**Background**
Computer centres keep their archives on half-inch tape. They need a nine-track magnetic tape drive in its own 19-inch cabinet, with its data electronics and a power unit for the whole cabinet. Operators change reels many times a day. Cabinets stand side by side, with free floor in front and behind.

**Goals**
- Read and write 12.7 mm tape at 1.143 m/s and 800 bits an inch, on 267 mm reels with a 93.7 mm bore.
- Stop and restart within the 15 mm gap between data blocks.
- Keep tape tension between 1.5 and 3 N.
- Change reels without tools. Never write on a reel that lacks its write ring.
- Stop both reels safely if power or tape control is lost.
- Switch the whole cabinet from one place, or from the host.
- Let a technician reach every motor and supply without lifting out heavy units, and without the cabinet tipping.
- Doors open at least 90 degrees, with 10 to 40 N by hand.

**Constraints**
- Rack to EIA-310: hole rows 465.1 mm apart, opening at least 450 mm, and at least 10 units left free for the customer.
- No wider than a 610 mm floor tile. At most 1,100 mm deep, including everything that stands on the floor. It rolls upright through a 2,000 mm high doorway.
- At most 200 kg. Shut, it stays upright when tilted 10 degrees any way.
- One 115 V, 15 A circuit.
- Computer room, 15 to 32 °C, with ordinary dust.
- 400 cabinets a year. Works cost at most $7,000 each, with no more than $25,000 of special tooling in all.
- We have sheet-metal, machine and paint shops and an assembly hall. Foundries, plastics and rubber firms, board makers, spring makers, glaziers and catalogue suppliers are within reach.

---

**Reels that cannot follow the head**

1. *Find the hard load.* Half the gap to stop and half to start gives 2 × 7.5 / 1,143 = 13 ms. A full tape pack weighs 0.6 kg and runs from 130 to 244 mm across, so its inertia is 0.3 × (0.065² + 0.122²) = 0.0057 kg·m². Starting it in 13 ms takes 0.0057 × 1.143 / 0.122 / 0.013 = 4.1 N·m. A 60 W, 600 rpm motor gives 0.95 N·m. So a light capstan moves the tape, and the reels follow through a slack store.

2. *Store the slack in vacuum columns.* A sprung arm is cheaper, but it must accelerate at half the tape's 88 m/s². With 50 g at its roller that is 2.2 N, or 1.1 N in each strand, which swings 2.3 N out of the 1.5 to 3 N band. In a column only tape moves. Each is 60 wide and 13 deep, so 6 kPa pulls with 0.060 × 0.013 × 6,000 / 2 = 2.3 N.

3. *Check the column's length.* Tape and reel together have about 0.009 kg·m², and the tape's pull takes 0.28 of the motor's 0.95 N·m, so it manages about 74 rad/s². A full reversal is 18.7 rad/s and takes 0.25 s. Meanwhile 2.29 × 0.25 / 2 = 0.29 m of tape piles up, and the loop sinks 145 mm. When it rises instead, the pull helps the motor and it moves about 80. The shorter column has 322 mm, and its loop rests about 110 below the mouth, halfway down the sensing holes. I expect one reversal to fit, but not two in quick succession, so the formatter must let the tape rest 0.15 s before it reverses.

4. *Sense the loop by pressure.* Seventeen 1.5 mm holes join each column to a gallery, whose vacuum shows the loop's depth. A vacuum switch at each foot stops the motors if the loop is lost. The reel motors' spring brakes hold with power off.

**One plate for everything the tape touches**

5. *Deck.* Columns, motor seats, guides and head share one aluminium plate, 482.6 × 665 × 36. A folded panel with screwed-on columns would add leaks and stack up errors between guides and columns. I expect a casting die of this size to use up the tooling money. Milling needs only inside radii: 10 in the columns, 6 in the main pocket. Glass closes the columns. The cover's hinge floats on springs, so the glass lies flat.

6. *Capstan.* At 40 mm with its rubber tread it turns at 1,143 / (π × 40) = 9.1 a second, or 546 rpm.

7. *Guides and head.* Each stainless guide has a fixed flange as reference edge and a sprung one that presses the tape with about 0.6 N. Shims set tracks and skew. The head sits on two dowels, one in a round hole and one in a slot.

8. *Hubs.* A rubber ring, 93.3 across, slips into the 93.7 bore. The knob squeezes it from 8 to 7.5 thick; at constant volume it would swell to 94.1, so it grips. The reels stand 300 apart, which leaves 33 between them. A plunger beside the lower hub must feel the write ring before the head gets writing current.

**Reaching the back of a 60 kg transport**

9. *Slides, not a gate.* The transport reaches 600 behind the rack face. Hinged at one post, its far rear corner would sweep a radius of about 740 through a 450 opening. So a welded tube carrier (20 × 50 × 2) runs out 460 on two bought slides rated at 120 kg a pair.

10. *Feet, not ballast.* I estimate the transport at 60 kg, centred 110 behind the rack face, so 350 in front of it when out. The other 115 kg centres about 300 behind. The front wheels can swivel back to 175, and about them 60 × 525 = 31,500 kg·mm beats 115 × 125 = 14,400. Ballast at the rear would need some 40 kg and break the 200 kg limit. Two cast-iron feet put levellers 240 in front. About those, 60 × 110 faces 115 × 540.

**A cabinet that stays narrow, clean and shut**

11. *Frame.* Four folded 2 mm posts are welded to a 3 mm base and a 2 mm roof. Width is 508 + 2 × (2 + 18) = 548 with end panels hung in keyholes.

12. *Doors.* The two steel doors turn on pins. Two 18 N magnets, 420 from the pins, need 36 × 420 / 471 = 32 N at the edge. The window door shuts on a sprung latch, and a friction stay keeps it from drifting while tape is threaded. Unlatched, it would swing with less than 10 N. So a sprung ball, 5 across, stands 0.6 into a hole in its free edge and lets go at 18 × tan 40° = 15 N, or about 20 with friction; its thread sets the pull. A magnet could erase tape so near.

13. *Air.* A 200 mm fan draws air in through a roof filter, so it enters clean and leaves through the floor. The floor screen's 464 holes of 8 × 8 give 29,700 mm², more than the fan's annulus of 23,300.

14. *Power.* One 15 A breaker and a contactor feed ten outlets. An isolated 24 V circuit closes the contactor through a local-off-remote switch. 900 W takes 7.8 A. The small supplies of controller and formatter are screwed to backs that come off from behind, with four screws each; boxes screwed shut at their sides would first have to be drawn out of the rack. The formatter's back wall is only 99 high, so its supply is a small one, 99 × 82 × 30, which stands flat against it. The wires to both backs are cut 200 longer than drawn, and pull off their tags.

**Making 400 a year without large tools**

- Sheet steel: laser cut, folded, welded, then powder coated; some inner parts are zinc plated. One inside radius per thickness.
- Carrier: sawn stock tube, welded.
- Deck: milled from one plate, drilled in a jig, anodised.
- Hubs, rollers, guides, pins: turned.
- Feet: sand-cast, with draft both ways from a middle parting.
- Header: ABS sheet formed over one simple tool, with 3 degrees of draft. The head cover is milled ABS and needs no mould.
- Foam and rubber ring: cut with rule dies; the foam seal strips are sawn.
- Bought: motors, blower, fan, head, slides, castors, switches, transformer, glass, reels.

**Building it without lifting 60 kg**

1. Weld and coat the frame; fit castors, feet, levellers, kick plate, header, fan and filter.
2. Screw in formatter and power controller.
3. Build deck, logic cage and supply tray on the bench.
4. Shim the slides to the posts and screw the bare carrier to the runners.
5. Add tray, cage and deck one by one; connect the cables.
6. Hang the window door, load the reels, then hang the steel doors and the end panels.
7. Test earthing, vacuum and tracking; shim the guides; set the window door's ball to let go at 20 N at the edge.

**Check against the brief**

- Speed and reels: met, at 546 rpm.
- Reading and writing: missed so far. The logic card is meant for 800 bits an inch only, but it, the drive board and the formatter card are bare boards so far; their circuits, formatter firmware and the backplanes' signal wiring are still to be designed, and then all of it has to be tested.
- Stop and restart in 15 mm: to be tested.
- Tension: met by calculation in both columns, 2.3 N, as long as the vacuum stays between 3.9 and 7.7 kPa. Not shown at the capstan, where friction on guides and head adds to the pull; that drag must be worked out, and the blower chosen to suit.
- Reel change: met, with one knob turned by hand.
- Write ring: not shown yet. Its switch is there and wired to the logic card, whose circuit must cut the writing current when the switch is open.
- Safe stop: brakes and foot switches are there; to be tested.
- Switching from one place or the host: met. The local-off-remote switch is on the controller's back, so it is reached through the rear door.
- Service access: met for the transport, 460 mm out, upright on its feet by the estimate above. Met for the small supplies of the formatter and the controller, which come out through the rear door with their backs. The controller's back lies 460 inside the cabinet, at arm's length above the formatter. Met for the fan, 1.5 kg on four roof screws under the filter, which comes down once the transport is out.
- Door angle: met, 99.5 degrees for the steel doors and 95 for the window door.
- Door force: met by the steel doors, 32 N, and by calculation by the window door, whose ball lets go at about 20 N; once open it still swings easily for threading.
- Rack: met, 465.1 and 450, with 12 units free.
- Size: met, 548 wide, 962 deep over feet and rear door, 1,824 high.
- Mass: met, about 175 kg.
- Tilt: met on its four levellers, about 13 degrees. On castors alone it is too close to call: with the centre at an estimated 1,020 up and wheels swivelled in to 188, 188 / 1,020 gives 10.4 degrees sideways; forwards, its front feet catch it. In the middle of their beams the castors would let it tip just short of 10, so they are screwed in 15 further out, clear of the rear levellers' blocks. The end panels stop 71 above the floor, as the wheels swing out under them and reach 67 there. It must be rolled with care and levelled on arrival. The 10 degrees hold only while the centre lies below 188 / tan 10° = 1,066, so its height must be measured on the first cabinet. If it lies higher, the castors need less trail.
- Circuit: met, 7.8 A.
- Dust and 32 °C: to be tested; the fan's air is filtered.
- Cost: not costed. The milled deck, folded steel, bought units and lack of large moulds serve it. Before release, prices must be set against the $7,000, the header's tool, foot pattern, rule dies and deck jig against the $25,000, and shop hours against 400 a year.

The model below has neither the boards' circuits, nor the formatter's firmware, nor the backplanes' signal wiring. I won't release it until all three are designed.

design.py (build123d, millimetres) builds the pieces and their assembly, and ends with product, the parts list, where each made piece names the folder of its shop programs. Its other words: bodies: what moves as one, the first standing still; joins: how the copies of a body hold; joints: a tree, each at 0 in the pose drawn; holds_by: the pair that keeps a setting, or hand, or load; stops: copies that meet at the end of a range; loops: pins that close a linkage; followers: pushed along until they touch; springs: their two ends; cables: drawn only; order: each copy with the way it comes from, and how far; show: about six seconds of the product at work; along: threaded on before the wire is fixed; bends: pressed aside as the other moves; yearly: how many are made in a year; spec: the ratings, loads, sizes and flows of such a product. Part 1 of 4:

FILE: design.py
"""Nine-track tape drive with vacuum columns, in a 19-inch cabinet with a power controller and a formatter."""
from math import cos, dist, radians, sin

from build123d import *


# ---- Rack to EIA-310. The front rack face is y = 0.
U, HOLES_IN_U, RACK_X, PANEL_W, OPENING = 44.45, (6.35, 22.225, 38.1), 232.55, 482.6, 225
UNITS, POST_END, POST_WEB, LIP_Y, RACK_HOLE = 37, 10, 68, 83, 6.4
HALF_W, DEPTH, FLOOR_Z, ROOF_Z, SKIRT, OVERHANG = 254, 646, 138, 1807, 78, 20
POST_L = UNITS * U + 2 * POST_END
MIDDLE, LENGTH = DEPTH / 2, DEPTH + 2 * OVERHANG
FLOOR_OPENING, MESH, MESH_PITCH, MESH_COUNT = (260, 446), 8, 15, (16, 29)
CABLE_OPENING, EDGED_HOLE = (-100, 605), (50, 70, 10)  # mains cord and host cable leave through the floor
CASTOR_X, BEAM_X, CASTOR_Y, CASTOR_H, WHEEL_D, TRAIL = 210, 195, (153, 593), 100, 75, 22  # the castors stand outside the middle of their beams
FOOT_X, FOOT_REACH, FOOT_W, FOOT_ROOT, FOOT_TIP, LEVELLER_Y = 233, 232, (42, 24), (62, 120), (44, 74), -240
JACK_X, JACK_Y, JACK_BLOCK, JACK_LIFT = 242, 500, (24, 30, 45), 28  # rear levellers, screwed down once the cabinet is in its place
FAN_Y, BLANK_Y, FAN_D, FAN_PCD, FILTER = 170, 470, 190, 210, (296, 520, 10)
KEYHOLE_Y, KEYHOLE_Z, KEYHOLE_DROP = (85, 561), 1745, 38
PANEL_Z, PANEL_H, PANEL_T, NOTCH_Z = 71, 1749, 18, 185  # the wheels swing out under the end panels
HEADER_Z, HEADER_H, HEADER_T, HEADER_FLANGE, HEADER_WALL = 1770, 96, 44, (508, 110), 2.4
# Steel doors, about their pins
PIVOT, DOOR_Z, DOOR_SKIN, DOOR_RIM, LOWER_H, REAR_H, LOWER_OPEN = (230, -35), 122, -25, 11, 912, 1702, 81
CHANNEL_H, LOW_CHANNEL, TOP_CHANNEL, REAR_CHANNEL, SUPPORT_Z = 32, 157.6, 1000, 1788, 1020
PIN_D, PIN_L, STIFFENER_X, MAGNET_X, DOOR_MOST = 7.95, 58, -232, -420, 99.5

# ---- Transport, seen from the front: x right, y up from the deck's middle, z forward from the deck's back.
DECK_AT, DECK_H, DECK_T, DECK_FLOOR, COLUMN_FLOOR, RIM, HINGE_RIM = (0, -3, 1370), 665, 36, 15, 23, 9.5, 20
REELS, REEL_D, REEL_BORE, REEL_Z, REEL_T = [(85, 147), (85, -153)], 267, 93.7, 19, 21  # 10.5 inch reels
TAPE_W, TAPE_Z, RING_GROOVE = 12.65, REEL_Z + REEL_T / 2, (98.4, 111.5, 6.4)  # half-inch tape; the write ring's groove to ISO 1864
FEELER, FEELER_STROKE = (REELS[1][0], REELS[1][1] - 52.5), 3.5  # a write ring presses it in, which lets current to the head
# The tape runs from the lower reel over a roller, through the right column, past the head, round the capstan,
# through the left column and over a roller to the upper reel. At 6 kPa a column pulls it with 2.3 N.
COLUMN_W, COLUMNS = 60, [(-185, -165, 190), (-89, -280, 42)]  # middle, foot, mouth
ISLAND = [(-221, -175), (-126, -175), (-126, -290), (-52, -290), (-52, 42), (-126, 42), (-126, 72), (-134, 80), (-134, 190), (-221, 190)]
CAPSTAN, CAPSTAN_D, TREAD_T = (-135, 220), 40, 1.5  # 1.143 m/s at 546 rpm
# Guides and head lie so that the tape drops straight through the slot between the covers, and wraps the head 6 degrees a side.
ROLLERS, GUIDES, HEAD, HEAD_COVER = [(-208, 256), (-52, 55)], [(-121, 96), (-121, 180)], (-102, 138), (-92, 138)
HEAD_DOWELS, HEAD_SLOT = [(HEAD[0] + x, HEAD[1]) for x in (-9, 6)], (HEAD[0] + 18, HEAD[1], 34, 10)  # the head's plug passes the slot
HEAD_DOWEL_FIT = 3.02  # on dowels of 3 m6
MARKER, MARKER_LEAD = (-126.5, 118), (-127, 140)  # sees the foils at the tape's start and end
GUIDE_SHIM, GUIDE_SPRING = 0.2, (9.6, 0.5, 7, 10.5)  # shims of 0.05 to 0.5 set tracks and skew; outside, wire, fitted, free: 0.6 N
BLOWER, DUCT_L, DUCT_W, DUCT_DEPTH, DUCT_ANGLE, PORT_D = (-137, -210), 128, 24, 8, -60, 16
# A row of holes joins each column to a gallery, whose vacuum tells how deep the loop hangs. A switch at its foot opens if the loop is lost.
GALLERIES, FOOT_PORTS = [(-170, 75), (-68, -68)], [(-205, -125), (-64, -275)]
GALLERY_L, GALLERY_W, GALLERY_DEPTH, STRIP_W, STRIP_T, BLEED_D, BLEED_PITCH = 160, 12, 19, 18, 3, 1.5, 10
GASKET_T, GASKET_GAP = 3, 2  # closed-cell foam; washers stop the squeeze at a third
SEALS, SEAL, REBATE_Z = [(-5, 1, 432), (-53, -1, 336)], (6, 10), 30  # middle, side, length; the door squeezes them 30 %
GLASS_T, COVER_T, BAR_W, BAR_T, COVER_PIN_X = 3, 3, 14, 8, -226.5
COVER_Z = DECK_T + GLASS_T
HINGE_FLOAT, HINGE_LIFT, HINGE_SPRING = 0.5, 2, (8, 0.8, 6.5, 9.5)  # the cover's hinge gives, so that the glass lies flat; 13 N a spring
BARS = {"top": (215, -230.5, -101), "middle": (59, -178, -53), "bottom": (-163, -230.5, -100)}  # y, from, to
THUMB_X, PLUGS, HEAD_POSTS, RAMP = -134, [(-121, 194), (-121, 83)], [(-78, 186), (-78, 90)], (-172, 272)
HEAD_COVER_Z, HEAD_COVER_H, HEAD_COVER_WALL, COVER_MOST, THUMB_LIFT = 40.5, 17, 2.5, 201, 20.2
BOX, BOX_SIZE, ROCKERS, GUARD_X, SELECTOR = (-179, -250), (96, 136, 60), [(x, y) for y in (13, -37) for x in (-28, 28)], 13.5, (0, -36)
ROCKER_HOLE, SELECTOR_HOLE, BOX_CABLE, GUARD_PITCH = (15, 30), (10, 14), (-205, -285), 24
# Window door, drawn shut in the transport's axes
HINGE, WINDOW_OPEN, WINDOW_MOST, DOOR_FACE, DOOR_T = (240, 0, 38.5), 80, 95, 84, 1.5
WINDOW, WINDOW_H, MULLION_X, HINGE_PITCH, CLAMP_PITCH = (-25, 212), 620, (-44, 231), 83, 150
LATCH, LATCH_POST, CATCH, SPRING_Y, LATCH_SWING = (-58, 70), 10.8, (-52, 29), -84, 9  # y, z
STAY_PIN, STAY_POST, STAY_SEAT, STAY_W, STAY_T = (135, 30), (214, 47), RIM - DECK_H / 2, 16, 4  # x, z; a wave washer on its pin holds the door where it is left
STAY_Y, STAY_RELIEF_Z = STAY_SEAT + 0.3, 10
SPRING_D, SPRING_WIRE, SPRING_FITTED, SPRING_FREE = 8, 0.8, 14.5, 19
CATCH_BLOCK, BALL_AT, BALL_HOLE = (-215, 300), (-238.9, 300, 45), 5  # a sprung ball holds the door's free edge once the latch is open

# ---- Behind the deck, in the cabinet's axes
TUBE, RAIL_X, CARRIER_END, LOW_RAIL_Z, SLIDE_SHIM = (20, 50, 2, 3), 200, 600, 1148, 2
SLIDE_SCREW_Y, TRAVEL, BOARD_T = (60, 260, 360), 460, 2
CAGE_Y, CAGE_Z, TRAY_Y, TRAY_Z, HOOD = (150, 226), (1180, 1620), (232, 548), 1173, (TUBE[0] / 2 - RAIL_X - 1, 100, 308, 1400)
BOARD, BOARD_HOLES, CARD, CARD_HOLES = (160, 150), (150, 140), (160, 100), (150, 90)
BACKPLANE, BACKPLANE_HOLES, BACKPLANE_FEED = (56, 120), [(0, -55), (0, 55)], 45
TERMINALS = {"supply": (62, -63), "capstan": (43, -63), "take-up": (20, -63), "supply reel": (-5, -63), "logic": (-45, -66),
             "sensors": (-73, 40), "controls": (-73, -5), "tacho": (-73, -42), "blower": (-73, 18), "brakes": (70, 4)}
LOGIC_PLUGS = {"supply": (-52, -66), "ring": (-52, 66), "data": (-70, 0), "head": (70, 0)}
CARD_PLUGS = {"supply": (-60, -38), "data": (-70, 10), "host": (70, 10)}
TRANSFORMER, CAPACITORS, RECTIFIER = (-125, 330), [(-110, 470), (-30, 470)], (0, 330)
RELAY, FUSES = (70, 330), [(x, TRAY_Y[1], TRAY_Z + 32) for x in (40, 80)]  # the blower's relay; mains and 18 V fuses
BUSH_HOLE, TRAY_CORD, CAGE_CORD, FORMATTER_CORDS = 22, (-168, 425), (-120, 1440), (-150, -100, -50)

# ---- Controller and formatter, seen from the front: z forward from the rack face
CONTROLLER_H, CONTROLLER_W, RECESS, CONTROLLER_D = 131, 438, 72, 207
OUTLETS, REMOTES, BREAKERS = [(x, -3) for x in (-150, -109, -68, 143, 187)], [(22, 20), (80, 20), (111, 20)], [(8, -27), (84, -27)]  # NEMA 5-15 duplex
OUTLET_PITCH, OUTLET_FACE, CONTACTOR = 38.9, (34, 28.5), (43, -32)
CONTROL_SUPPLY, MODE_SWITCH = (-60, 0), (-140, 0)  # 24 V for the contactor, and its local-off-remote switch
FORMATTER_Z, FORMATTER_H, FORMATTER_W, FORMATTER_D, FLAP = 808, 102, 440, 491, (61, 27.5)

PITCH = {3: 0.5, 3.5: 0.79, 4: 0.7, 5: 0.8, 6: 1, 8: 1.25, 12: 1.75}
BEND_R = {1: 1, 1.2: 2.4, 1.5: 1.5, 2: 2, 3: 3}  # inside, by the thickness; doors and panels have soft edges
PILOT, CLINCH_HOLE = {2.9: 2.3, 3.5: 2.7, 4.8: 3.8}, {4: 5.4, 5: 6.4}
BLIND, THUMB_DEPTH, HINGE_DEPTH, RAMP_THREAD, BAR_THREAD, POST_THREAD, FOOT_THREAD = 10.5, 9, 8, 12, 4.5, 6, 22  # depths of threads
X, Y, Z = Vector(1, 0, 0), Vector(0, 1, 0), Vector(0, 0, 1)
ON = (Align.CENTER, Align.CENTER, Align.MIN)


def rack_z(unit, hole):
    return FLOOR_Z + POST_END + unit * U + HOLES_IN_U[hole]


def facing(way, points):
    """Places whose z points that way; a screw's head lies on that side."""
    return [Plane(tuple(p), z_dir=way).location for p in points]


def level(z, points):
    return [(x, y, z) for x, y in points]


def circle(centre, pcd, count, start=0):
    return [(centre[0] + pcd / 2 * cos(radians(a)), centre[1] + pcd / 2 * sin(radians(a))) for a in range(start, start + 360, 360 // count)]


def corners(w, h, centre=(0, 0)):
    return [(centre[0] + i * w / 2, centre[1] + j * h / 2) for i in (-1, 1) for j in (-1, 1)]


def turned_about(point, axis, angle):
    return Pos(*point) * Location((0, 0, 0), axis, angle) * Pos(*point).inverse()


def stay_post(angle):
    """Where the door holds the stay when it is open by that angle."""
    return (turned_about(HINGE, Y, angle) * Pos(STAY_POST[0], STAY_Y, STAY_POST[1])).position


# ---- Places of sub-assemblies
FRONT = Rot(90, 0, 0)
BACK = Location((0, DEPTH, 0), (0, 0, 180))
BOTH = [Location(), BACK]
TRANSPORT = Pos(*DECK_AT) * FRONT
WINDOW_DOOR = TRANSPORT * turned_about(HINGE, Y, WINDOW_OPEN)
LOWER_DOOR, REAR_DOOR = Pos(*PIVOT) * Rot(0, 0, LOWER_OPEN), BACK * Pos(*PIVOT)
CONTROL_BOX = TRANSPORT * Pos(*BOX, DECK_FLOOR + BOX_SIZE[2])
CONTROLLER, FORMATTER = Pos(0, 0, rack_z(17, 1)) * FRONT, Pos(0, 0, FORMATTER_Z) * FRONT
CAGE, TRAY = Pos(0, CAGE_Y[1], 0), Pos(0, 0, TRAY_Z)
SLIDE_Z = [(rack_z(unit, 2) + rack_z(unit + 1, 2)) / 2 for unit in (26, 31)]  # the right one higher
RAILS = [(-RAIL_X, SLIDE_Z[0]), (RAIL_X, SLIDE_Z[1]), (RAIL_X, LOW_RAIL_Z)]
RAIL_SIDE, DOOR_SIDE = RAIL_X - TUBE[0] / 2, DOOR_T - PANEL_W / 2
STAY_PIVOT = Vector(STAY_PIN[0], STAY_Y, STAY_PIN[1])
STAY_L = round((stay_post(WINDOW_MOST) - STAY_PIVOT).length, 2)

# ---- Screws: each list drills the pieces and places the screws
FAN_SCREWS, BLANK_SCREWS = (facing(Z, level(ROOF_Z, circle((0, y), FAN_PCD, 4, 45))) for y in (FAN_Y, BLANK_Y))
FOOT_BOLT_Z, FOOT_STOCK, PAD_Z, PAD_T, KICK_Y, KICK_Z = (78, 104), 3, 96, 10, -48, 91
FOOT_BOLTS = facing(Y, [(s * FOOT_X, 3 + PAD_T - OVERHANG, z) for s in (-1, 1) for z in FOOT_BOLT_Z])
KICK_SCREWS = facing(-Y, [(x, KICK_Y, z) for x, z in corners(386, 30, (0, KICK_Z))])
HEADER_SCREWS = facing(Y, [(x, 0, HEADER_Z - 20) for x in (-180, 0, 180)])
SUPPORT_SCREWS = [(s * RACK_X, -2, rack_z(19, 0)) for s in (-1, 1)]
CONTROLLER_SCREWS = [(s * RACK_X, -2, z) for s in (-1, 1) for z in (rack_z(16, 2), rack_z(18, 0))]
FORMATTER_SCREWS = [(s * RACK_X, -2, rack_z(14, 1)) for s in (-1, 1)]
RACK_SCREWS = facing(-Y, SUPPORT_SCREWS + CONTROLLER_SCREWS + FORMATTER_SCREWS)
LIPS = (LIP_Y, DEPTH - LIP_Y)
SHELF_SCREWS = [p for s in (-1, 1) for p in facing(s * X, [(s * (OPENING + 2), y, rack_z(13, 0)) for y in LIPS])]
SLIDES = [Pos(0, 0, SLIDE_Z[0]), Pos(0, 0, SLIDE_Z[1]) * Rot(0, 180, 0)]
SLIDE_FIXINGS = facing(-X, [(-OPENING - 2, y, z) for y in LIPS for z in (-U / 2, U / 2)])
SLIDE_SCREWS = facing(X, [(TUBE[2] - RAIL_SIDE - TUBE[0], y, 0) for y in SLIDE_SCREW_Y])
DECK_BOLTS = facing(-Z, [(x, z - DECK_AT[2] + up, -5) for x, z in RAILS for up in (-38, 38)])
MOTOR_SCREWS = facing(Z, level(9, [p for reel in REELS for p in circle(reel, 76, 4, 45)]))
CAPSTAN_SCREWS = facing(Z, level(9, circle(CAPSTAN, 60, 3, 90)))
BLOWER_SCREWS = facing(-Z, level(-5 - GASKET_GAP, circle(BLOWER, 152, 4)))
HEAD_SCREWS = facing(-Z, level(0, [(HEAD[0], HEAD[1] + y) for y in (-6, 6)]))
MARKER_SCREWS = facing(-Z, level(0, [(MARKER[0], MARKER[1] + y) for y in (-6, 6)]))
BOX_SCREWS = facing(-Z, level(7, [(BOX[0], BOX[1] + y) for y in (-57, 57)]))
THUMBS = [(THUMB_X, BARS[bar][0]) for bar in ("middle", "bottom")]
BAR_SCREWS = {bar: [(a + 20, y), (b - 12, y)] for bar, (y, a, b) in BARS.items()}
COVER_PINS = [(COVER_PIN_X, BARS[bar][0] - BAR_W / 2 - 4) for bar in ("top", "bottom")]
HINGE_SCREWS = facing(Z, [(229, (i - 3.5) * HINGE_PITCH, DECK_T + 1) for i in range(8)])
CLAMP_Y = [(i - 2) * CLAMP_PITCH for i in range(5)]
GUARD_SCREWS = facing(-Z, [(s * GUARD_X, ROCKERS[0][1] + y, -1.5) for s in (-1, 1) for y in (-GUARD_PITCH / 2, GUARD_PITCH / 2)])
CAGE_SCREWS = [p for (x, z), way in zip(RAILS, (X, -X)) for p in facing(way, [(x + way.X * 11.5, y, z) for y in (168, 200)])]
TRAY_SCREWS = facing(X, [(2 - RAIL_SIDE, y, SLIDE_Z[0]) for y in (420, 520)]) + facing(Z, [(RAIL_X, y, TRAY_Z + 2) for y in (280, 500)])
HOOD_SCREWS = facing(-X, [(HOOD[0], 216.5, 1565)]) + facing(Y, [(HOOD[1] + 10, CAGE_Y[1] + 1, z) for z in (1470, 1590)])
TRANSFORMER_SCREWS, RECTIFIER_SCREW = facing(Z, level(TRAY_Z + 4, corners(84, 120, TRANSFORMER))), Pos(*RECTIFIER, TRAY_Z + 10)
RELAY_SCREWS = facing(Z, level(TRAY_Z + 5, [(RELAY[0], RELAY[1] + y) for y in (-23.8, 23.8)]))
TRAY_CLIPS = facing(-Z, level(TRAY_Z, [(150, 520), (150, 260)]))
POST_CLIPS = [Plane((s * OPENING, DEPTH - LIP_Y, rack_z(unit, 0)), x_dir=Y, z_dir=-s * X).location for s, unit in ((-1, 25), (1, 21))]
DRIVE_BOARD = Plane((-90, CAGE_Y[1] + 6.5, 1536), x_dir=-X, z_dir=Y).location
BACKPLANES = [Plane((-RAIL_SIDE - 6.5, 180, z), x_dir=way, z_dir=-X).location for z, way in ((1530, -Y), (1250, Y))]
CARDS = [Plane((70, CAGE_Y[1] - 8, 1375), x_dir=X, z_dir=-Y).location, Pos(-110, 200, FORMATTER_Z - FORMATTER_H / 2 + 8)]
BOARD_POSTS = [board * Pos(*p) for board, span in zip((DRIVE_BOARD, *CARDS), (BOARD_HOLES, BOARD_HOLES, CARD_HOLES)) for p in corners(*span)]
BOARD_POSTS += [board * Pos(*p) for board in BACKPLANES for p in BACKPLANE_HOLES]
CONTACTOR_SCREWS = facing(Z, level(-RECESS, corners(38, 42, CONTACTOR)))
CONTROL_SCREWS = facing(-Z, level(-CONTROLLER_D, [(CONTROL_SUPPLY[0] + x, CONTROL_SUPPLY[1]) for x in (-18, 18)]))
BACK_SCREWS = facing(-Z, level(-CONTROLLER_D, [(x, -57) for x in (-190, -70, 90, 190)]))
LID_SCREWS = [p for s in (-1, 1) for p in facing(s * X, [(s * FORMATTER_W / 2, 41, -z) for z in (40, 460)])]
SUPPLY, SUPPLY_SIZE = (110, -2), (99, 82, 30)  # on a plate that closes the formatter's back
SUPPLY_SCREWS = facing(-Z, level(-FORMATTER_D - 1.5, [(SUPPLY[0] + x, SUPPLY[1]) for x in (-40, 40)]))
PLATE_SCREWS = facing(-Z, level(-FORMATTER_D - 1.5, corners(116, 60, SUPPLY)))
EARTHS = [  # the pieces that have an earth stud, and where
    *[("Base-1", side * Pos(175, 10, FLOOR_Z)) for side in BOTH],
    *[(f"Door channel-{n}", door * Pos(-45, DOOR_SKIN + 2.7, LOW_CHANNEL) * Rot(-90, 0, 0)) for n, door in ((1, LOWER_DOOR), (3, REAR_DOOR))],
    *[("Roof-1", side * Pos(-180, MIDDLE, ROOF_Z - 2) * Rot(180, 0, 0)) for side in BOTH],
    *[(f"End panel-{n + 1}", side * Pos(-HALF_W - 0.8 - PANEL_T, MIDDLE, 1700) * Rot(0, 90, 0)) for n, side in enumerate(BOTH)],
    ("Supply tray-1", TRAY * Pos(-125, 418, 2)), ("Formatter chassis-1", Pos(-150, 420, FORMATTER_Z - FORMATTER_H / 2 + 1.5)),
    ("Controller back-1", CONTROLLER * Pos(110, 0, 1.5 - CONTROLLER_D)), ("Controller chassis-1", CONTROLLER * Pos(-25, 30, -RECESS - 1.5) * Rot(180, 0, 0)),
    ("Logic cage-1", Pos(-170, 190, CAGE_Z[0]) * Rot(180, 0, 0)), ("Supply tray-1", TRAY * Pos(-180, 320) * Rot(180, 0, 0)),
]
DECK_EARTH = (-215, -315)


# ---- Features
def holes(places, d, depth=6):
    with Locations(*places):
        Hole(d / 2, depth)


def tapped(places, d, depth):
    holes(places, d, depth)
    holes(places, d - PITCH[d], depth + 2 * PITCH[d])


def inside(frame, places):
    return [frame.inverse() * p for p in places]


def block(xs, ys, zs, mode=Mode.ADD):
    with Locations((min(xs), min(ys), min(zs))):
        Box(*(abs(b - a) for a, b in (xs, ys, zs)), align=Align.MIN, mode=mode)


def rod(d, z0, z1, at=((0, 0),), mode=Mode.ADD):
    with Locations(*level(min(z0, z1), at)):
        Cylinder(d / 2, abs(z1 - z0), align=ON, mode=mode)


def round_off(radius, points):
    """Fillets the sketch's corners at these points."""
    fillet([v for v in vertices() if any(dist((v.X, v.Y), p) < 0.01 for p in points)], radius)


def turned(profile):
    with BuildPart() as part:
        with BuildSketch(Plane.XZ):
            Polygon(*profile, align=None)
        revolve()
    return part.part


def flange(t, length, depth, lip):
    """A wall bent up at x = 0; its lip turns in if positive and out if negative."""
    outer, inner, wide, tight = [(-4 * t, 0), (0, 0)], [(-t, t), (-4 * t, t)], [(0, 0)], [(-t, t)]
    if lip > 0:
        end, wide, tight = [(0, depth), (-lip, depth), (-lip, depth - t), (-t, depth - t)], wide + [(0, depth)], tight + [(-t, depth - t)]
    elif lip < 0:
        end, wide, tight = [(0, depth - t), (-lip - t, depth - t), (-lip - t, depth), (-t, depth)], wide + [(-t, depth)], tight + [(0, depth - t)]
    else:
        end = [(0, depth), (-t, depth)]
    with BuildPart() as wall:
        with BuildSketch(Plane.XZ):
            Polygon(*outer, *end, *inner, align=None)
            round_off(BEND_R[t] + t, wide)
            round_off(BEND_R[t], tight)
        extrude(amount=length / 2, both=True)
    return wall.part

def fold(plane, w, h, t, **sides):
    """A sheet w x h outside on the plane, with walls E, N, W, S = (depth, lip, cut back at the low end, at the high end)."""
    edge = {side: size / 2 - (BEND_R[t] + t) * (side in sides) for side, size in zip("ENWS", (w, h, w, h))}
    with BuildPart(plane) as sheet:
        block((-edge["W"], edge["E"]), (-edge["S"], edge["N"]), (0, t))
        for side, wall in sides.items():
            depth, lip, low, high = (*wall, 0, 0, 0)[:4]
            a, b = (low - edge["S"], edge["N"] - high) if side in "EW" else (low - edge["W"], edge["E"] - high)
            spot = {"E": (w / 2, (a + b) / 2), "W": (-w / 2, (a + b) / 2), "N": ((a + b) / 2, h / 2), "S": ((a + b) / 2, -h / 2)}[side]
            with Locations(Pos(*spot) * Rot(0, 0, 90 * "ENWS".index(side))):
                add(flange(t, b - a, depth, lip))
    return sheet.part


def pan(plane, w, h, t, depth):
    return fold(plane, w, h, t, E=(depth,), W=(depth,), N=(depth,), S=(depth,))


def plane_maker(x_dir, z_dir):
    return lambda x=0, y=0, z=0: Plane((x, y, z), x_dir=x_dir, z_dir=z_dir)


upward, down, forward, backward, rightward = plane_maker(X, Z), plane_maker(X, -Z), plane_maker(X, -Y), plane_maker(X, Y), plane_maker(Y, X)


def plate(w, h, t, radius=0, drilled=(), d=0):
    with BuildPart() as part:
        with BuildSketch():
            RectangleRounded(w, h, radius) if radius else Rectangle(w, h)
        extrude(amount=t)
        if drilled:
            holes(drilled, d, 2 * t)
    return part.part

# ---- Cabinet
def make_post():
    with BuildPart() as post:
        add(fold(rightward(0, POST_WEB / 2), POST_WEB, POST_L, 2, W=(HALF_W - OPENING,), E=(HALF_W - OPENING, -30)))
        heights = [rack_z(unit, hole) - FLOOR_Z - POST_L / 2 for unit in range(UNITS) for hole in range(3)]
        holes(facing(Y, [(HALF_W - RACK_X, 0, z) for z in heights]) + facing(X, [(HALF_W - OPENING, LIP_Y, z) for z in heights]), RACK_HOLE)
    return post.part


def make_base():
    with BuildPart() as base:
        add(fold(down(y=MIDDLE), 2 * HALF_W, LENGTH, 3, N=(SKIRT,), S=(SKIRT,)))
        with BuildSketch(down(y=MIDDLE)):
            RectangleRounded(*FLOOR_OPENING, 4)
            with Locations((CABLE_OPENING[0], MIDDLE - CABLE_OPENING[1])):
                RectangleRounded(*EDGED_HOLE)
        extrude(amount=3, mode=Mode.SUBTRACT)
        holes(inside(Pos(0, 0, FLOOR_Z), FOOT_BOLTS), 9, PAD_T + 5)
        holes(inside(Pos(0, 0, FLOOR_Z), KICK_SCREWS), CLINCH_HOLE[5], 35)
    return base.part


def make_side_rail():
    with BuildPart() as rail:
        add(fold(rightward(-HALF_W - 2, MIDDLE, 0), LENGTH, 2 * (SKIRT - 11), 2, N=(14, 0, 120, 120)))
        with BuildSketch(Plane.YZ):  # the end panel's lower studs drop into these
            with Locations(*[(y, NOTCH_Z + 15 - FLOOR_Z) for y in KEYHOLE_Y]):
                SlotCenterToCenter(30, 8, 90)
        extrude(amount=-HALF_W - 2, mode=Mode.SUBTRACT)
    return rail.part


def make_foot_pad():  # leads a foot's moment into the side rail
    return plate(2 * (HALF_W - FOOT_X), 68, PAD_T, 0, [(0, z - PAD_Z) for z in FOOT_BOLT_Z], 9)


def make_jack_block():
    with BuildPart() as part:
        Box(*JACK_BLOCK, align=ON)
        Hole(6)
    return part.part


def make_castor_beam():
    span = CASTOR_Y[1] - CASTOR_Y[0]
    with BuildPart() as beam:
        add(fold(Plane.XY, 70, span + 80, 3, E=(FLOOR_Z - 3 - CASTOR_H,), W=(FLOOR_Z - 3 - CASTOR_H,)))
        holes([(CASTOR_X - BEAM_X, -span / 2), (CASTOR_X - BEAM_X, span / 2)], 13)
    return beam.part


def make_screen():
    with BuildPart() as screen:
        add(fold(Plane.XY, FLOOR_OPENING[0] + 4, FLOOR_OPENING[1] + 4, 1, E=(18, -16), W=(18, -16), N=(17,), S=(17,)))
        with GridLocations(MESH_PITCH, MESH_PITCH, *MESH_COUNT):
            Box(MESH, MESH, 4, mode=Mode.SUBTRACT)
    return screen.part


def make_roof():
    with BuildPart() as roof:
        add(pan(down(y=(DEPTH + OVERHANG - 2) / 2), 2 * HALF_W + 4, DEPTH + OVERHANG + 2, 2, 95))
        holes([(0, FAN_Y), (0, BLANK_Y)], FAN_D)
        holes(inside(Pos(0, 0, ROOF_Z), FAN_SCREWS + BLANK_SCREWS + HEADER_SCREWS), 4.5)
        holes(facing(X, [(0, 10, z) for z in (-65, -87)]), 5.5, HALF_W + 5)
        with BuildSketch(Plane.YZ):
            with Locations(*[(y, KEYHOLE_Z - ROOF_Z) for y in KEYHOLE_Y]):
                Circle(4)
                Polygon((-4, 0), (4, 0), (9, KEYHOLE_DROP), (-9, KEYHOLE_DROP), align=None)
            with Locations(*[(y, KEYHOLE_Z + KEYHOLE_DROP - ROOF_Z) for y in KEYHOLE_Y]):
                Circle(15)
        extrude(amount=HALF_W + 5, both=True, mode=Mode.SUBTRACT)
    return roof.part


def make_sill():
    with BuildPart() as sill:
        add(fold(down(y=-27, z=2), 476, 42, 2, N=(14,)))
        holes([PIVOT, (-PIVOT[0], PIVOT[1])], 8.2)
    return sill.part


def make_pivot_support():
    with BuildPart() as support:
        add(fold(forward(0, 0, -13.5), PANEL_W, 27, 2, N=(48, -13, 3.3, 3.3)))
        block((-215, 215), (-3, 1), (-30, -13), Mode.SUBTRACT)
        holes([PIVOT], 8.2)
        holes(inside(Pos(0, 0, SUPPORT_Z), facing(Y, SUPPORT_SCREWS)), 6)
    return support.part


def make_filter_guide():
    return fold(upward(-9, 0), 18, FILTER[1], 1, E=(FILTER[2] + 1, -14))


def make_filter():
    return plate(*FILTER, 3)


def make_blanking_cover():
    return plate(FAN_D + 14, FAN_D + 14, 2, 6, circle((0, 0), FAN_PCD, 4, 45), CLINCH_HOLE[4])


def foot_body(stock):
    """Parted along its middle, with draft to both sides."""
    with BuildPart() as body:
        for y, w, (low, high) in ((stock, FOOT_W[0], FOOT_ROOT), (KICK_Y + OVERHANG, FOOT_W[0], FOOT_ROOT), (-FOOT_REACH, FOOT_W[1], FOOT_TIP)):
            with BuildSketch(Plane.XZ.offset(-y)):
                side = [(w / 2, low + w / 60), (w / 2, high - w / 60), (-w / 2, high - w / 60), (-w / 2, low + w / 60)]
                Polygon((0, low), *side[:2], (0, high), *side[2:], align=None)
                round_off(4, side)
        loft(ruled=True)
        with BuildSketch():
            Polygon((0, -FOOT_REACH), (30, 1 - FOOT_REACH), (30, stock - 1), (0, stock), (-30, stock - 1), (-30, 1 - FOOT_REACH), align=None)
        extrude(amount=2 * FOOT_ROOT[1], mode=Mode.INTERSECT)
    return body.part


def make_foot():
    with BuildPart() as foot:
        add(foot_body(FOOT_STOCK))
        split(bisect_by=Plane.XZ)
        tapped(facing(Y, [(0, 0, z) for z in FOOT_BOLT_Z]), 8, FOOT_THREAD)
        tapped([(0, LEVELLER_Y + OVERHANG, FOOT_TIP[0])], 8, FOOT_THREAD)
    return foot.part


def make_kick_plate():
    with BuildPart() as kick:
        add(fold(backward(y=KICK_Y), 2 * FOOT_X - FOOT_W[0] - 2, 58, 2, N=(-KICK_Y - OVERHANG,), S=(-KICK_Y - OVERHANG,)))
        holes(inside(Pos(0, 0, KICK_Z), KICK_SCREWS), 5.5)
    return kick.part


def make_end_panel():
    return pan(Plane.XY, LENGTH, PANEL_H, 1.2, PANEL_T)


STUD_NECK, STUD_Z = PANEL_T - 1.5, (KEYHOLE_Z - 0.75, NOTCH_Z + 2)  # the upper studs carry, the lower ones guide
PANEL_STUD = [(0, 0), (8, 0), (8, STUD_NECK), (3.25, STUD_NECK), (3.25, STUD_NECK + 3), (6, STUD_NECK + 3), (6, STUD_NECK + 5), (5, STUD_NECK + 6), (0, STUD_NECK + 6)]


def make_panel_stud():
    return turned(PANEL_STUD)


def make_header_plate():
    return plate(*HEADER_FLANGE, 2, 2, [(p.position.X, p.position.Z - HEADER_Z + 3) for p in HEADER_SCREWS], CLINCH_HOLE[4])


def header_form(inset):
    """The header's face, or that of the tool that lies so far under it."""
    with BuildPart() as form:
        with BuildSketch():
            RectangleRounded(PANEL_W - 2 * inset, HEADER_H - 2 * inset, 8 - inset)
        extrude(amount=HEADER_T - inset, taper=3)
        with BuildSketch(Plane.XY.offset(HEADER_T - 5 - inset)):
            RectangleRounded(PANEL_W - 24 + 2 * inset, HEADER_H - 23 + 2 * inset, 4 + inset)
        extrude(amount=6, taper=-3, mode=Mode.SUBTRACT)
        fillet(form.faces().sort_by(Axis.Z)[-1].edges(), 3 - inset)
        with Locations((0, 4, HEADER_T - 7)):
            Cylinder(3.5 - inset, PANEL_W - 18, rotation=(0, 90, 0))
    return form.part


def make_header():
    with BuildPart() as header:
        with Locations((0, -3)):
            add(plate(*HEADER_FLANGE, HEADER_WALL))
        add(header_form(0))
        add(header_form(HEADER_WALL), mode=Mode.SUBTRACT)
    return header.part


# ---- Steel doors
def make_lower_door():
    return pan(Plane.XY, PANEL_W, LOWER_H, 1.2, DOOR_RIM)


def make_rear_door():
    return pan(Plane.XY, PANEL_W, REAR_H, 1.2, DOOR_RIM)


def stiffener(top):
    return fold(Plane.XY, 140, top - LOW_CHANNEL - CHANNEL_H - 6, 1.2, E=(12, -20), W=(12, -20))


def make_lower_stiffener():
    return stiffener(TOP_CHANNEL)


def make_rear_stiffener():
    return stiffener(REAR_CHANNEL)


def make_door_channel():
    with BuildPart() as channel:
        add(fold(backward(-PIVOT[0], DOOR_SKIN + 1.2), 476, CHANNEL_H, 1.5, N=(33,), S=(33,)))
        holes([(0, 0)], 8.2, CHANNEL_H)
    return channel.part


CLIP_Z = CHANNEL_H / 2 - 1.8  # each clip stands 0.3 clear of the channel
PIN_HALF = [(PIN_D / 2, CLIP_Z - 0.75), (3, CLIP_Z - 0.75), (3, CLIP_Z), (PIN_D / 2, CLIP_Z), (PIN_D / 2, PIN_L / 2 - 1), (PIN_D / 2 - 1, PIN_L / 2), (0, PIN_L / 2)]
DOOR_PIN = [(r, -z) for r, z in PIN_HALF[::-1]] + PIN_HALF


def make_door_pin():
    return turned(DOOR_PIN)


# ---- Deck
def deck_pocket():
    """The floor between the rim and the island that holds the columns."""
    with BuildSketch() as island:
        Polygon(*ISLAND, align=None)
        round_off(6, ISLAND[:4] + ISLAND[5:8])
    with BuildSketch() as pocket:
        with Locations(((RIM - HINGE_RIM) / 2, 0)):
            RectangleRounded(PANEL_W - RIM - HINGE_RIM, DECK_H - 2 * RIM, 6)
        add(island.sketch, mode=Mode.SUBTRACT)
    return pocket.sketch


def column(x, foot, mouth):
    with BuildSketch() as pocket:
        with Locations((x, (foot + mouth + 12) / 2)):
            RectangleRounded(COLUMN_W, mouth + 12 - foot, 10)
    return pocket.sketch


def slot(x, y, length, width, angle=90):
    with BuildSketch() as outline:
        with Locations((x, y)):
            SlotCenterToCenter(length, width, angle)
    return outline.sketch


RECESS_W = 2 * SEAL[0] + 1  # rebates for the seals, and a relief for the stay's tail
RECESSES = [((x, side * -STAY_SEAT, length, RECESS_W, 0), REBATE_Z) for x, side, length in SEALS] + [((STAY_PIN[0] - 30, STAY_SEAT + RECESS_W / 2, 50, RECESS_W, 0), STAY_RELIEF_Z)]
DUCT = (*BLOWER, DUCT_L, DUCT_W, DUCT_ANGLE)
BACK_SLOTS = [(DUCT, DUCT_DEPTH), (HEAD_SLOT, DECK_FLOOR + 1), *[((*p, GALLERY_L, w), depth) for p in GALLERIES for w, depth in ((STRIP_W, STRIP_T), (GALLERY_W, GALLERY_DEPTH))]]
BLEEDS = [(x, y + along) for x, y in GALLERIES for along in range(-GALLERY_L // 2, GALLERY_L // 2 + 1, BLEED_PITCH)]
HINGE_BORES = {11: 5.5, 8.5: 10}  # depths from the back, for the screw's head and the spring
PORTS = circle(BLOWER, DUCT_L, 2, DUCT_ANGLE)
SPIGOTS = {30: REELS, 20: [CAPSTAN]}
DECK_HOLES = {PORT_D: PORTS, 12: [BOX_CABLE, MARKER_LEAD], 4.5: [RAMP, CATCH_BLOCK]}


def make_deck():
    with BuildPart() as deck:
        Box(PANEL_W, DECK_H, DECK_T, align=ON)
        extrude(deck_pocket().moved(Pos(0, 0, DECK_FLOOR)), DECK_T, mode=Mode.SUBTRACT)
        for sizes in COLUMNS:
            extrude(column(*sizes).moved(Pos(0, 0, COLUMN_FLOOR)), DECK_T, mode=Mode.SUBTRACT)
        for sizes, floor in RECESSES:
            extrude(slot(*sizes).moved(Pos(0, 0, floor)), DECK_T, mode=Mode.SUBTRACT)
        for sizes, depth in BACK_SLOTS:
            extrude(slot(*sizes), depth, mode=Mode.SUBTRACT)
        for d, places in {**SPIGOTS, **DECK_HOLES, 4.2: FOOT_PORTS, BLEED_D: BLEEDS}.items():
            holes(places, d, DECK_T)
        for places, d, head, way in ((MOTOR_SCREWS, 5.5, 10, 1), (CAPSTAN_SCREWS, 4.5, 8, 1), (BOX_SCREWS, 4, 8, -1)):
            with Locations(*[p * Pos(0, 0, 7) for p in places]):
                CounterBoreHole(d / 2, head / 2, 7, 17)
        holes(HEAD_SCREWS + MARKER_SCREWS, 3.4, DECK_FLOOR)
        holes(HEAD_DOWELS + GUIDES, 3, DECK_FLOOR)
        holes([FEELER], 8, DECK_FLOOR)
        holes(ROLLERS, 5, DECK_FLOOR)
        holes(HEAD_POSTS, 4, DECK_FLOOR)
        holes(FOOT_PORTS, 5, BLIND)
        for d, depth in {**HINGE_BORES, 6.05: DECK_FLOOR}.items():
            holes(COVER_PINS, d, depth)
        tapped([(p.position.X, p.position.Y) for p in DECK_BOLTS], 6, BLIND)
        tapped([(p.position.X, p.position.Y) for p in BLOWER_SCREWS], 5, BLIND)
        tapped([DECK_EARTH], 4, BLIND)
        tapped(level(DECK_T, THUMBS), 5, THUMB_DEPTH)
        tapped([p * Pos(0, 0, -1) for p in HINGE_SCREWS], 4, HINGE_DEPTH)
        holes(facing(X, [(-PANEL_W / 2, *CATCH)]), 4, RIM)
        holes(facing(Y, [(STAY_PIN[0], -DECK_H / 2, STAY_PIN[1])]), 6, RIM)
    return deck.part


def make_gallery_strip():  # closes a gallery and takes its transducer
    with BuildPart() as strip:
        extrude(slot(0, 0, GALLERY_L, STRIP_W - 0.4), STRIP_T)
        Hole(2.5)
    return strip.part


def make_top_seal():
    return plate(SEALS[0][2], *SEAL)


def make_bottom_seal():
    return plate(SEALS[1][2], *SEAL)


# ---- Hub: the knob pushes the plate against the ring, which swells into the reel's bore (ANSI X3.40, 93.7)
HUB_Z, RING_Z, RING_T, RING_SEAT, PLATE_T, SHAFT_D, HUB_BORE, HUB_SCREW_Z = 16, 29, 8, 80, 10, 12, 16, 8
RING_D, STUD_END, STUD_THREAD, KNOB_SLACK = 93.3, 44, 9, 2  # a washer on the stud's end stops the knob after a good turn
PLATE_Z = RING_Z + RING_T - 0.5
KNOB_Z, KNOB_D, KNOB_H, FLUTES, FLUTE_D, FLUTE_OUT, DISC_D = PLATE_Z + PLATE_T + 2.5, 62, 20, 36, 4, 0.8, 52
HUB_SUPPORT = [(0, 0), (49, 0), (49, 3), (RING_D / 2, 3), (RING_D / 2, 12.5), (RING_D / 2 - 0.5, 13), (RING_SEAT / 2, 13), (RING_SEAT / 2, 23),
               (4.7, 23), (4.7, 27), (6, 27), (6, STUD_END - 1), (5, STUD_END), (0, STUD_END)]
PRESSURE_PLATE = [(6.5, 4), (RING_SEAT / 2 + 0.1, 4), (RING_SEAT / 2 + 0.1, 0), (RING_D / 2, 0), (RING_D / 2, 7), (RING_D / 2 - 3, PLATE_T), (6.5, PLATE_T)]
KNOB_THREAD = HUB_Z + STUD_END - KNOB_SLACK - KNOB_Z
KNOB = [(6, 0), (15, 0), (15, 3), (KNOB_D / 2, 3), (KNOB_D / 2, KNOB_H - 1), (KNOB_D / 2 - 1, KNOB_H), (DISC_D / 2, KNOB_H), (DISC_D / 2, KNOB_H - 3),
        (9, KNOB_H - 3), (9, KNOB_THREAD), (6, KNOB_THREAD)]
DISC_RIM, DISC_H, DISC_R = 4, 9, DISC_D / 2 + 0.045  # knurled, and pressed into the knob


def make_hub_support():
    with BuildPart() as support:
        add(turned(HUB_SUPPORT))
        Hole(SHAFT_D / 2, HUB_BORE)
        Hole(SHAFT_D / 2 - 0.1, HUB_BORE + 1)  # the shaft's end bears on its floor
        tapped([(0, 0, STUD_END)], 5, STUD_THREAD)
        holes(facing(X, [(12, 0, HUB_SCREW_Z)]), 5, 8)
        holes(facing(X, [(35, 0, HUB_SCREW_Z)]), 6, 18)
    return support.part


def make_hub_ring():  # relaxed, it clears a reel's bore by 0.4; squeezed by 0.5 it would swell 0.8 across
    with BuildPart() as ring:
        Cylinder(RING_D / 2, RING_T, align=ON)
        Hole(RING_SEAT / 2)
    return ring.part


def make_pressure_plate():
    return turned(PRESSURE_PLATE)


def make_knob():
    with BuildPart() as knob:
        add(turned(KNOB))
        with PolarLocations(KNOB_D / 2 + FLUTE_OUT, FLUTES):
            Cylinder(FLUTE_D / 2, KNOB_H, align=ON, mode=Mode.SUBTRACT)
    return knob.part


def make_trim_disc():
    with BuildPart() as disc:
        with BuildSketch(Plane.XZ):
            with BuildLine():
                Polyline((0, DISC_H), (0, 0), (DISC_R, 0), (DISC_R, DISC_RIM))
                TangentArc((0, DISC_H), (DISC_R, DISC_RIM), tangent=(1, 0))
            make_face()
        revolve()
    return disc.part


# ---- Tape path
TREAD_Z, TREAD_W, WHEEL_R = 6, 15, CAPSTAN_D / 2 - TREAD_T - 0.02
CAPSTAN_WHEEL = [(3, 0), (9, 0), (9, TREAD_Z), (WHEEL_R, TREAD_Z), (WHEEL_R, TREAD_Z + TREAD_W), (16, TREAD_Z + TREAD_W), (16, 11), (3, 11)]
# A roller has an MF106 ball bearing pressed into each end of its bore, up to the flange; shim rings keep head and deck off the outer rings.
BEARING_D, BEARING_W, BEARING_LIP, ROLLER_SHIM, ROLLER_SEAT = 10, 3, 0.6, 0.5, 13.6
ROLLER_Z, SEAT_R = DECK_FLOOR + ROLLER_SHIM + BEARING_LIP, (BEARING_D - 0.01) / 2
ROLLER = [(SEAT_R, 0), (6, 0), (6, 5.7), (9, 5.7), (9, 6.7), (7, 6.7), (7, 20.1), (9, 20.1), (9, 21.1), (5.75, 21.1), (5.75, ROLLER_SEAT), (SEAT_R, ROLLER_SEAT)]
CAPSTAN_SCREW_Z = 3
# A guide's fixed flange is the tape's reference edge; the sprung flange, which the tape pushes 0.25 off the barrel, holds it there.
GUIDE_Z, EDGE, BARREL = DECK_FLOOR + GUIDE_SHIM, 20.6, 8.2
GUIDE = [(1.6, 0), (3, 0), (3, BARREL), (7, BARREL), (7, EDGE), (8.5, EDGE), (8.5, EDGE + 0.8), (7, EDGE + 2.3), (3, EDGE + 2.3), (3, EDGE - 1.2), (1.6, EDGE - 1.2)]
FLANGE_TRAVEL, GUIDE_FLANGE = 2, [(3.05, 0), (4, 0), (4, 5), (8.5, 5), (8.5, 5.7), (7.5, 6.4), (3.05, 6.4)]

def make_capstan():
    with BuildPart() as capstan:
        add(turned(CAPSTAN_WHEEL))
        holes(facing(X, [(6, 0, CAPSTAN_SCREW_Z)]), 3, 4)
    return capstan.part


def make_capstan_tread():
    return ring(CAPSTAN_D - 2 * TREAD_T, CAPSTAN_D, TREAD_W)


def make_tape_guide():
    return turned(GUIDE)


def make_guide_flange():
    return turned(GUIDE_FLANGE)


def coil(d, wire, fitted, free):
    return ring(d - 2 * wire, d, fitted)


def make_guide_spring():
    return coil(*GUIDE_SPRING)


def make_roller():
    return turned(ROLLER)


def crescent(inset=0):
    with BuildSketch() as outline:
        with BuildLine():
            ThreePointArc((-1, -66), (-25, 0), (-1, 66))
            Line((-1, 66), (36, 66))
            ThreePointArc((36, 66), (22, 0), (36, -66))
            Line((36, -66), (-1, -66))
        make_face()
        fillet(outline.vertices(), 5.5)
        if inset:
            offset(amount=-inset)
    return outline.sketch


def make_head_cover():
    with BuildPart() as cover:
        extrude(crescent(), HEAD_COVER_H, dir=Z)
        extrude(crescent(HEAD_COVER_WALL), HEAD_COVER_H - HEAD_COVER_WALL, dir=Z, mode=Mode.SUBTRACT)
        holes([(x - HEAD_COVER[0], y - HEAD_COVER[1]) for x, y in HEAD_POSTS], 4.5, HEAD_COVER_H)
    return cover.part


RAMP_LEG, RAMP_H = 23, 32

def ramp_outlines():
    with BuildSketch() as pad:
        with Locations((3.5, -8)):
            Rectangle(55, 24)
        fillet(pad.vertices().group_by(Axis.X)[0], 8)
    with BuildSketch() as leg:
        with Locations((6, 0)):
            RectangleRounded(24, 8, 2)
    return pad.sketch, leg.sketch


def make_ramp_cover():
    pad, leg = ramp_outlines()
    with BuildPart() as ramp:
        extrude(leg, RAMP_LEG)
        extrude(pad.moved(Pos(0, 0, RAMP_LEG)), RAMP_H - RAMP_LEG)
        tapped([(0, 0)], 4, RAMP_THREAD)
    return ramp.part


def make_catch_block():  # holds the ball catch over the deck's rim
    with BuildPart() as part:
        block((-16, 6), (-8, 8), (0, 38))
        tapped([(0, 0)], 4, RAMP_THREAD)
        holes(facing(X, [(0, 0, BALL_AT[2] - DECK_FLOOR)]), 8, 22)  # tapped, which sets the ball
    return part.part


def make_column_cover():
    (left, low), (step, _), (_, foot), (right, _) = ISLAND[:4]
    with BuildPart() as cover:
        with BuildSketch():
            with BuildLine():
                Polyline((-100, 205), (-100, 249), (left, 249), (left, low), (step, low), (step, foot), (right, foot), (right, 70), (-100, 70))
                ThreePointArc((-100, 70), (-122, HEAD[1]), (-100, 205))
            make_face()
            round_off(26, [(-100, 249)])
            round_off(6, [(step, low), (step, foot), (right, foot)])
            for x, foot, mouth in COLUMNS:
                with Locations((x, (foot + min(mouth, 144) + 14) / 2)):
                    SlotOverall(min(mouth, 144) - foot - 16, 12, 90, mode=Mode.SUBTRACT)
        extrude(amount=COVER_T)
        holes(PLUGS, 6.5)
        holes(THUMBS, 5.5)
        with Locations(*facing(-Z, level(0, sum(BAR_SCREWS.values(), [])))):
            CounterSinkHole(1.7, 3.4, counter_sink_angle=90)
    return cover.part


def bar(name):
    y, a, b = BARS[name]
    with BuildPart() as part:
        block((a, b), (-BAR_W / 2, BAR_W / 2), (0, BAR_T))
        tapped([(x, 0) for x, _ in BAR_SCREWS[name]], 3, BAR_THREAD)
        if name != "top":
            holes([(THUMB_X, 0)], 5, BAR_T)  # tapped, which keeps the screw captive
        if name != "middle":
            holes(facing(Y, [(COVER_PIN_X, 0, BAR_T / 2)]), 4.1, BAR_W)
    return part.part


def make_top_hinge_bar():
    return bar("top")


def make_brace():
    return bar("middle")


def make_bottom_hinge_bar():
    return bar("bottom")


SHAFT_Z, SHAFT_THREAD = DECK_FLOOR + HINGE_FLOAT, 11
COVER_PIN_Z = COVER_Z + COVER_T + BAR_T / 2 - SHAFT_Z
HINGE_SHAFT = [(0, 0), (4, 0), (4, COVER_PIN_Z + 3.5), (3.5, COVER_PIN_Z + 4), (0, COVER_PIN_Z + 4)]


def make_hinge_shaft():  # turns and slides in the deck on a shoulder screw
    with BuildPart() as shaft:
        add(turned(HINGE_SHAFT))
        tapped([(0, 0)], 5, SHAFT_THREAD)
        holes(facing(Y, [(0, 0, COVER_PIN_Z)]), 4)
    return shaft.part


def make_hinge_spring():
    return coil(*HINGE_SPRING)


def make_blower_gasket():
    with BuildPart() as gasket:
        Cylinder(86, GASKET_T, align=ON)
        Hole(18)
        holes(inside(Pos(*BLOWER, -5 - GASKET_GAP), BLOWER_SCREWS), 11)
    return gasket.part


# ---- Control box, about the middle of its face
def switch_holes(wider=0, higher=0):
    for places, (w, h) in ((ROCKERS, ROCKER_HOLE), ([SELECTOR], SELECTOR_HOLE)):
        with Locations(*places):
            Box(w + wider, h + higher, 6, mode=Mode.SUBTRACT)
    holes(GUARD_SCREWS, 3.2)


def make_control_box():
    w, h, depth = BOX_SIZE
    with BuildPart() as box:
        add(fold(down(), w, h, 1.5, E=(depth,), W=(depth,), N=(depth, 18), S=(depth, 18)))
        switch_holes()
        holes(inside(Pos(*BOX, DECK_FLOOR + depth), BOX_SCREWS), PILOT[3.5], 12)
    return box.part


def make_control_face():
    with BuildPart() as face:
        add(plate(BOX_SIZE[0] - 8, BOX_SIZE[1] - 8, 1.5, 3))
        switch_holes(3.5, 4.5)
    return face.part


def make_switch_guard():
    with BuildPart() as guard:
        with BuildSketch(Plane.YZ) as side:
            Rectangle(48, 12, align=(Align.CENTER, Align.MIN))
            fillet(side.vertices().group_by(Axis.Y)[-1], 8)
        extrude(amount=4, both=True)
        holes([(0, s * GUARD_PITCH / 2) for s in (-1, 1)], PILOT[2.9], 8)
    return guard.part


# ---- Window door
def make_window_door():  # no lip on its free edge
    depth, lip = DOOR_FACE - DECK_T - 1, 9
    with BuildPart() as door:
        add(fold(down(z=DOOR_FACE), PANEL_W, DECK_H, DOOR_T, W=(depth,), N=(depth, lip), S=(depth, lip), E=(depth - 4.5,)))
        with BuildSketch(Plane.XY.offset(DOOR_FACE)):
            with Locations((sum(WINDOW) / 2, 0)):
                RectangleRounded(WINDOW[1] - WINDOW[0], WINDOW_H, 10)
            with Locations(BOX):
                RectangleRounded(BOX_SIZE[0] - 16, BOX_SIZE[1] - 16, 3)
            with Locations((DOOR_SIDE + LATCH_POST + 2.5, -16)):
                Rectangle(6, 24)
        extrude(amount=-DOOR_T, mode=Mode.SUBTRACT)
        holes([(DOOR_SIDE + LATCH_POST + 2.5, SPRING_Y, DOOR_FACE)], 3)
        holes([LATCH_AT], 3.4, 3)
        holes([BLOCK_AT], 7, 3)
        holes(facing(X, [(DOOR_SIDE, *BALL_AT[1:])]), BALL_HOLE, 3)
    return door.part


LATCH_AT, BLOCK_AT = facing(X, [(DOOR_SIDE, *LATCH)])[0], Plane((STAY_POST[0], DOOR_T - DECK_H / 2, STAY_POST[1]), x_dir=-X, z_dir=Y).location


def make_window():
    return plate(WINDOW[1] - WINDOW[0] + 24, WINDOW_H + 16, 3, 3)


def make_mullion():
    """Its two tabs hold the window by its ends."""
    with BuildPart() as mullion:
        block((-6, 14), (-WINDOW_H / 2 - 13, WINDOW_H / 2 + 13), (0, 3))
        block((6.2, 14), (-WINDOW_H / 2 - 8.8, WINDOW_H / 2 + 8.8), (0, 3), Mode.SUBTRACT)
        holes([(0, y) for y in CLAMP_Y], 3)
    return mullion.part


def make_window_clamp():
    return plate(24, WINDOW_H + 16, 1.5, 1, [(-6, y) for y in CLAMP_Y], 3.4)


def make_foam_frame():
    with BuildPart() as frame:
        add(plate(BOX_SIZE[0] + 12, BOX_SIZE[1] + 12, 8, 3))
        add(plate(BOX_SIZE[0] - 16, BOX_SIZE[1] - 16, 8, 3), mode=Mode.SUBTRACT)
    return frame.part


def make_latch():
    """About its pivot, x toward the deck and y up: hook, tail with the spring's nub, shoulder and button."""
    skin, pin, tail = LATCH[1] - DOOR_FACE + DOOR_T, LATCH[1] - CATCH[1], SPRING_Y - LATCH[0]
    with BuildPart() as latch:
        with BuildSketch():
            Polygon((7, 3.5), (pin + 2.3, 3.5), (pin + 2.3, 7), (pin + 3.5, 7), (pin + 11, 0), (pin + 11, -3), (8, -7), (8, tail - 6), (2, tail - 6),
                    (2, tail - 1.5), (-1.5, tail - 1.5), (-1.5, tail + 1.5), (2, tail + 1.5), (2, tail + 7), (-7, -6), (-7, 18), (skin, 24), (skin, 32),
                    (-22, 32), (-22, 36), (-19, 50), (-2, 50), (7, 14), align=None)
        extrude(amount=5)
        Hole(3.1)
    return latch.part


GROOVE = LATCH_POST + 5.3
LATCH_PIVOT = [(0, 0), (5, 0), (5, LATCH_POST), (2.98, LATCH_POST), (2.98, GROOVE), (2, GROOVE), (2, GROOVE + 0.75), (2.98, GROOVE + 0.75), (2.98, GROOVE + 2), (0, GROOVE + 2)]


def make_latch_pivot():
    with BuildPart() as post:
        add(turned(LATCH_PIVOT))
        tapped([(0, 0)], 3, POST_THREAD)
    return post.part


def make_stay_block():  # fills the door's corner, and is welded to its flange, face and hinge wall
    with BuildPart() as part:
        block((STAY_POST[0] + DOOR_SIDE, 34), (-7, DOOR_FACE - 2 * DOOR_T - STAY_POST[1]), (0, RIM - DOOR_T))
        Hole(3)
    return part.part


def make_stay():
    with BuildPart() as stay:
        with BuildSketch():
            SlotCenterPoint((STAY_L / 2, 0), (0, 0), STAY_W)
            SlotCenterPoint((STAY_L - 21.2, 0), (STAY_L - 0.2, 0), 8.4, mode=Mode.SUBTRACT)
            Circle(4.15, mode=Mode.SUBTRACT)
        extrude(amount=STAY_T)
    return stay.part


def make_latch_spring():
    return ring(SPRING_D - 2 * SPRING_WIRE, SPRING_D, SPRING_FITTED)


# ---- Carrier and what it carries
def tube(start, end, at=(0, 0), slide=None, screws=()):
    """A slide's screws go in through the wall that faces away from it."""
    w, h, wall, corner = TUBE
    with BuildPart() as part:
        with BuildSketch(Plane.XZ.offset(-end)):
            RectangleRounded(w, h, corner)
            RectangleRounded(w - 2 * wall, h - 2 * wall, corner - wall, mode=Mode.SUBTRACT)
        extrude(amount=end - start)
        if slide:
            for side, d in ((slide, 5.5), (-slide, 11)):
                holes(facing(X, [(side * w / 2, y, 0) for y in SLIDE_SCREW_Y]), d, 2 * wall)
        if screws:
            holes(inside(Pos(at[0], 0, at[1]), screws), PILOT[4.8])
    return part.part
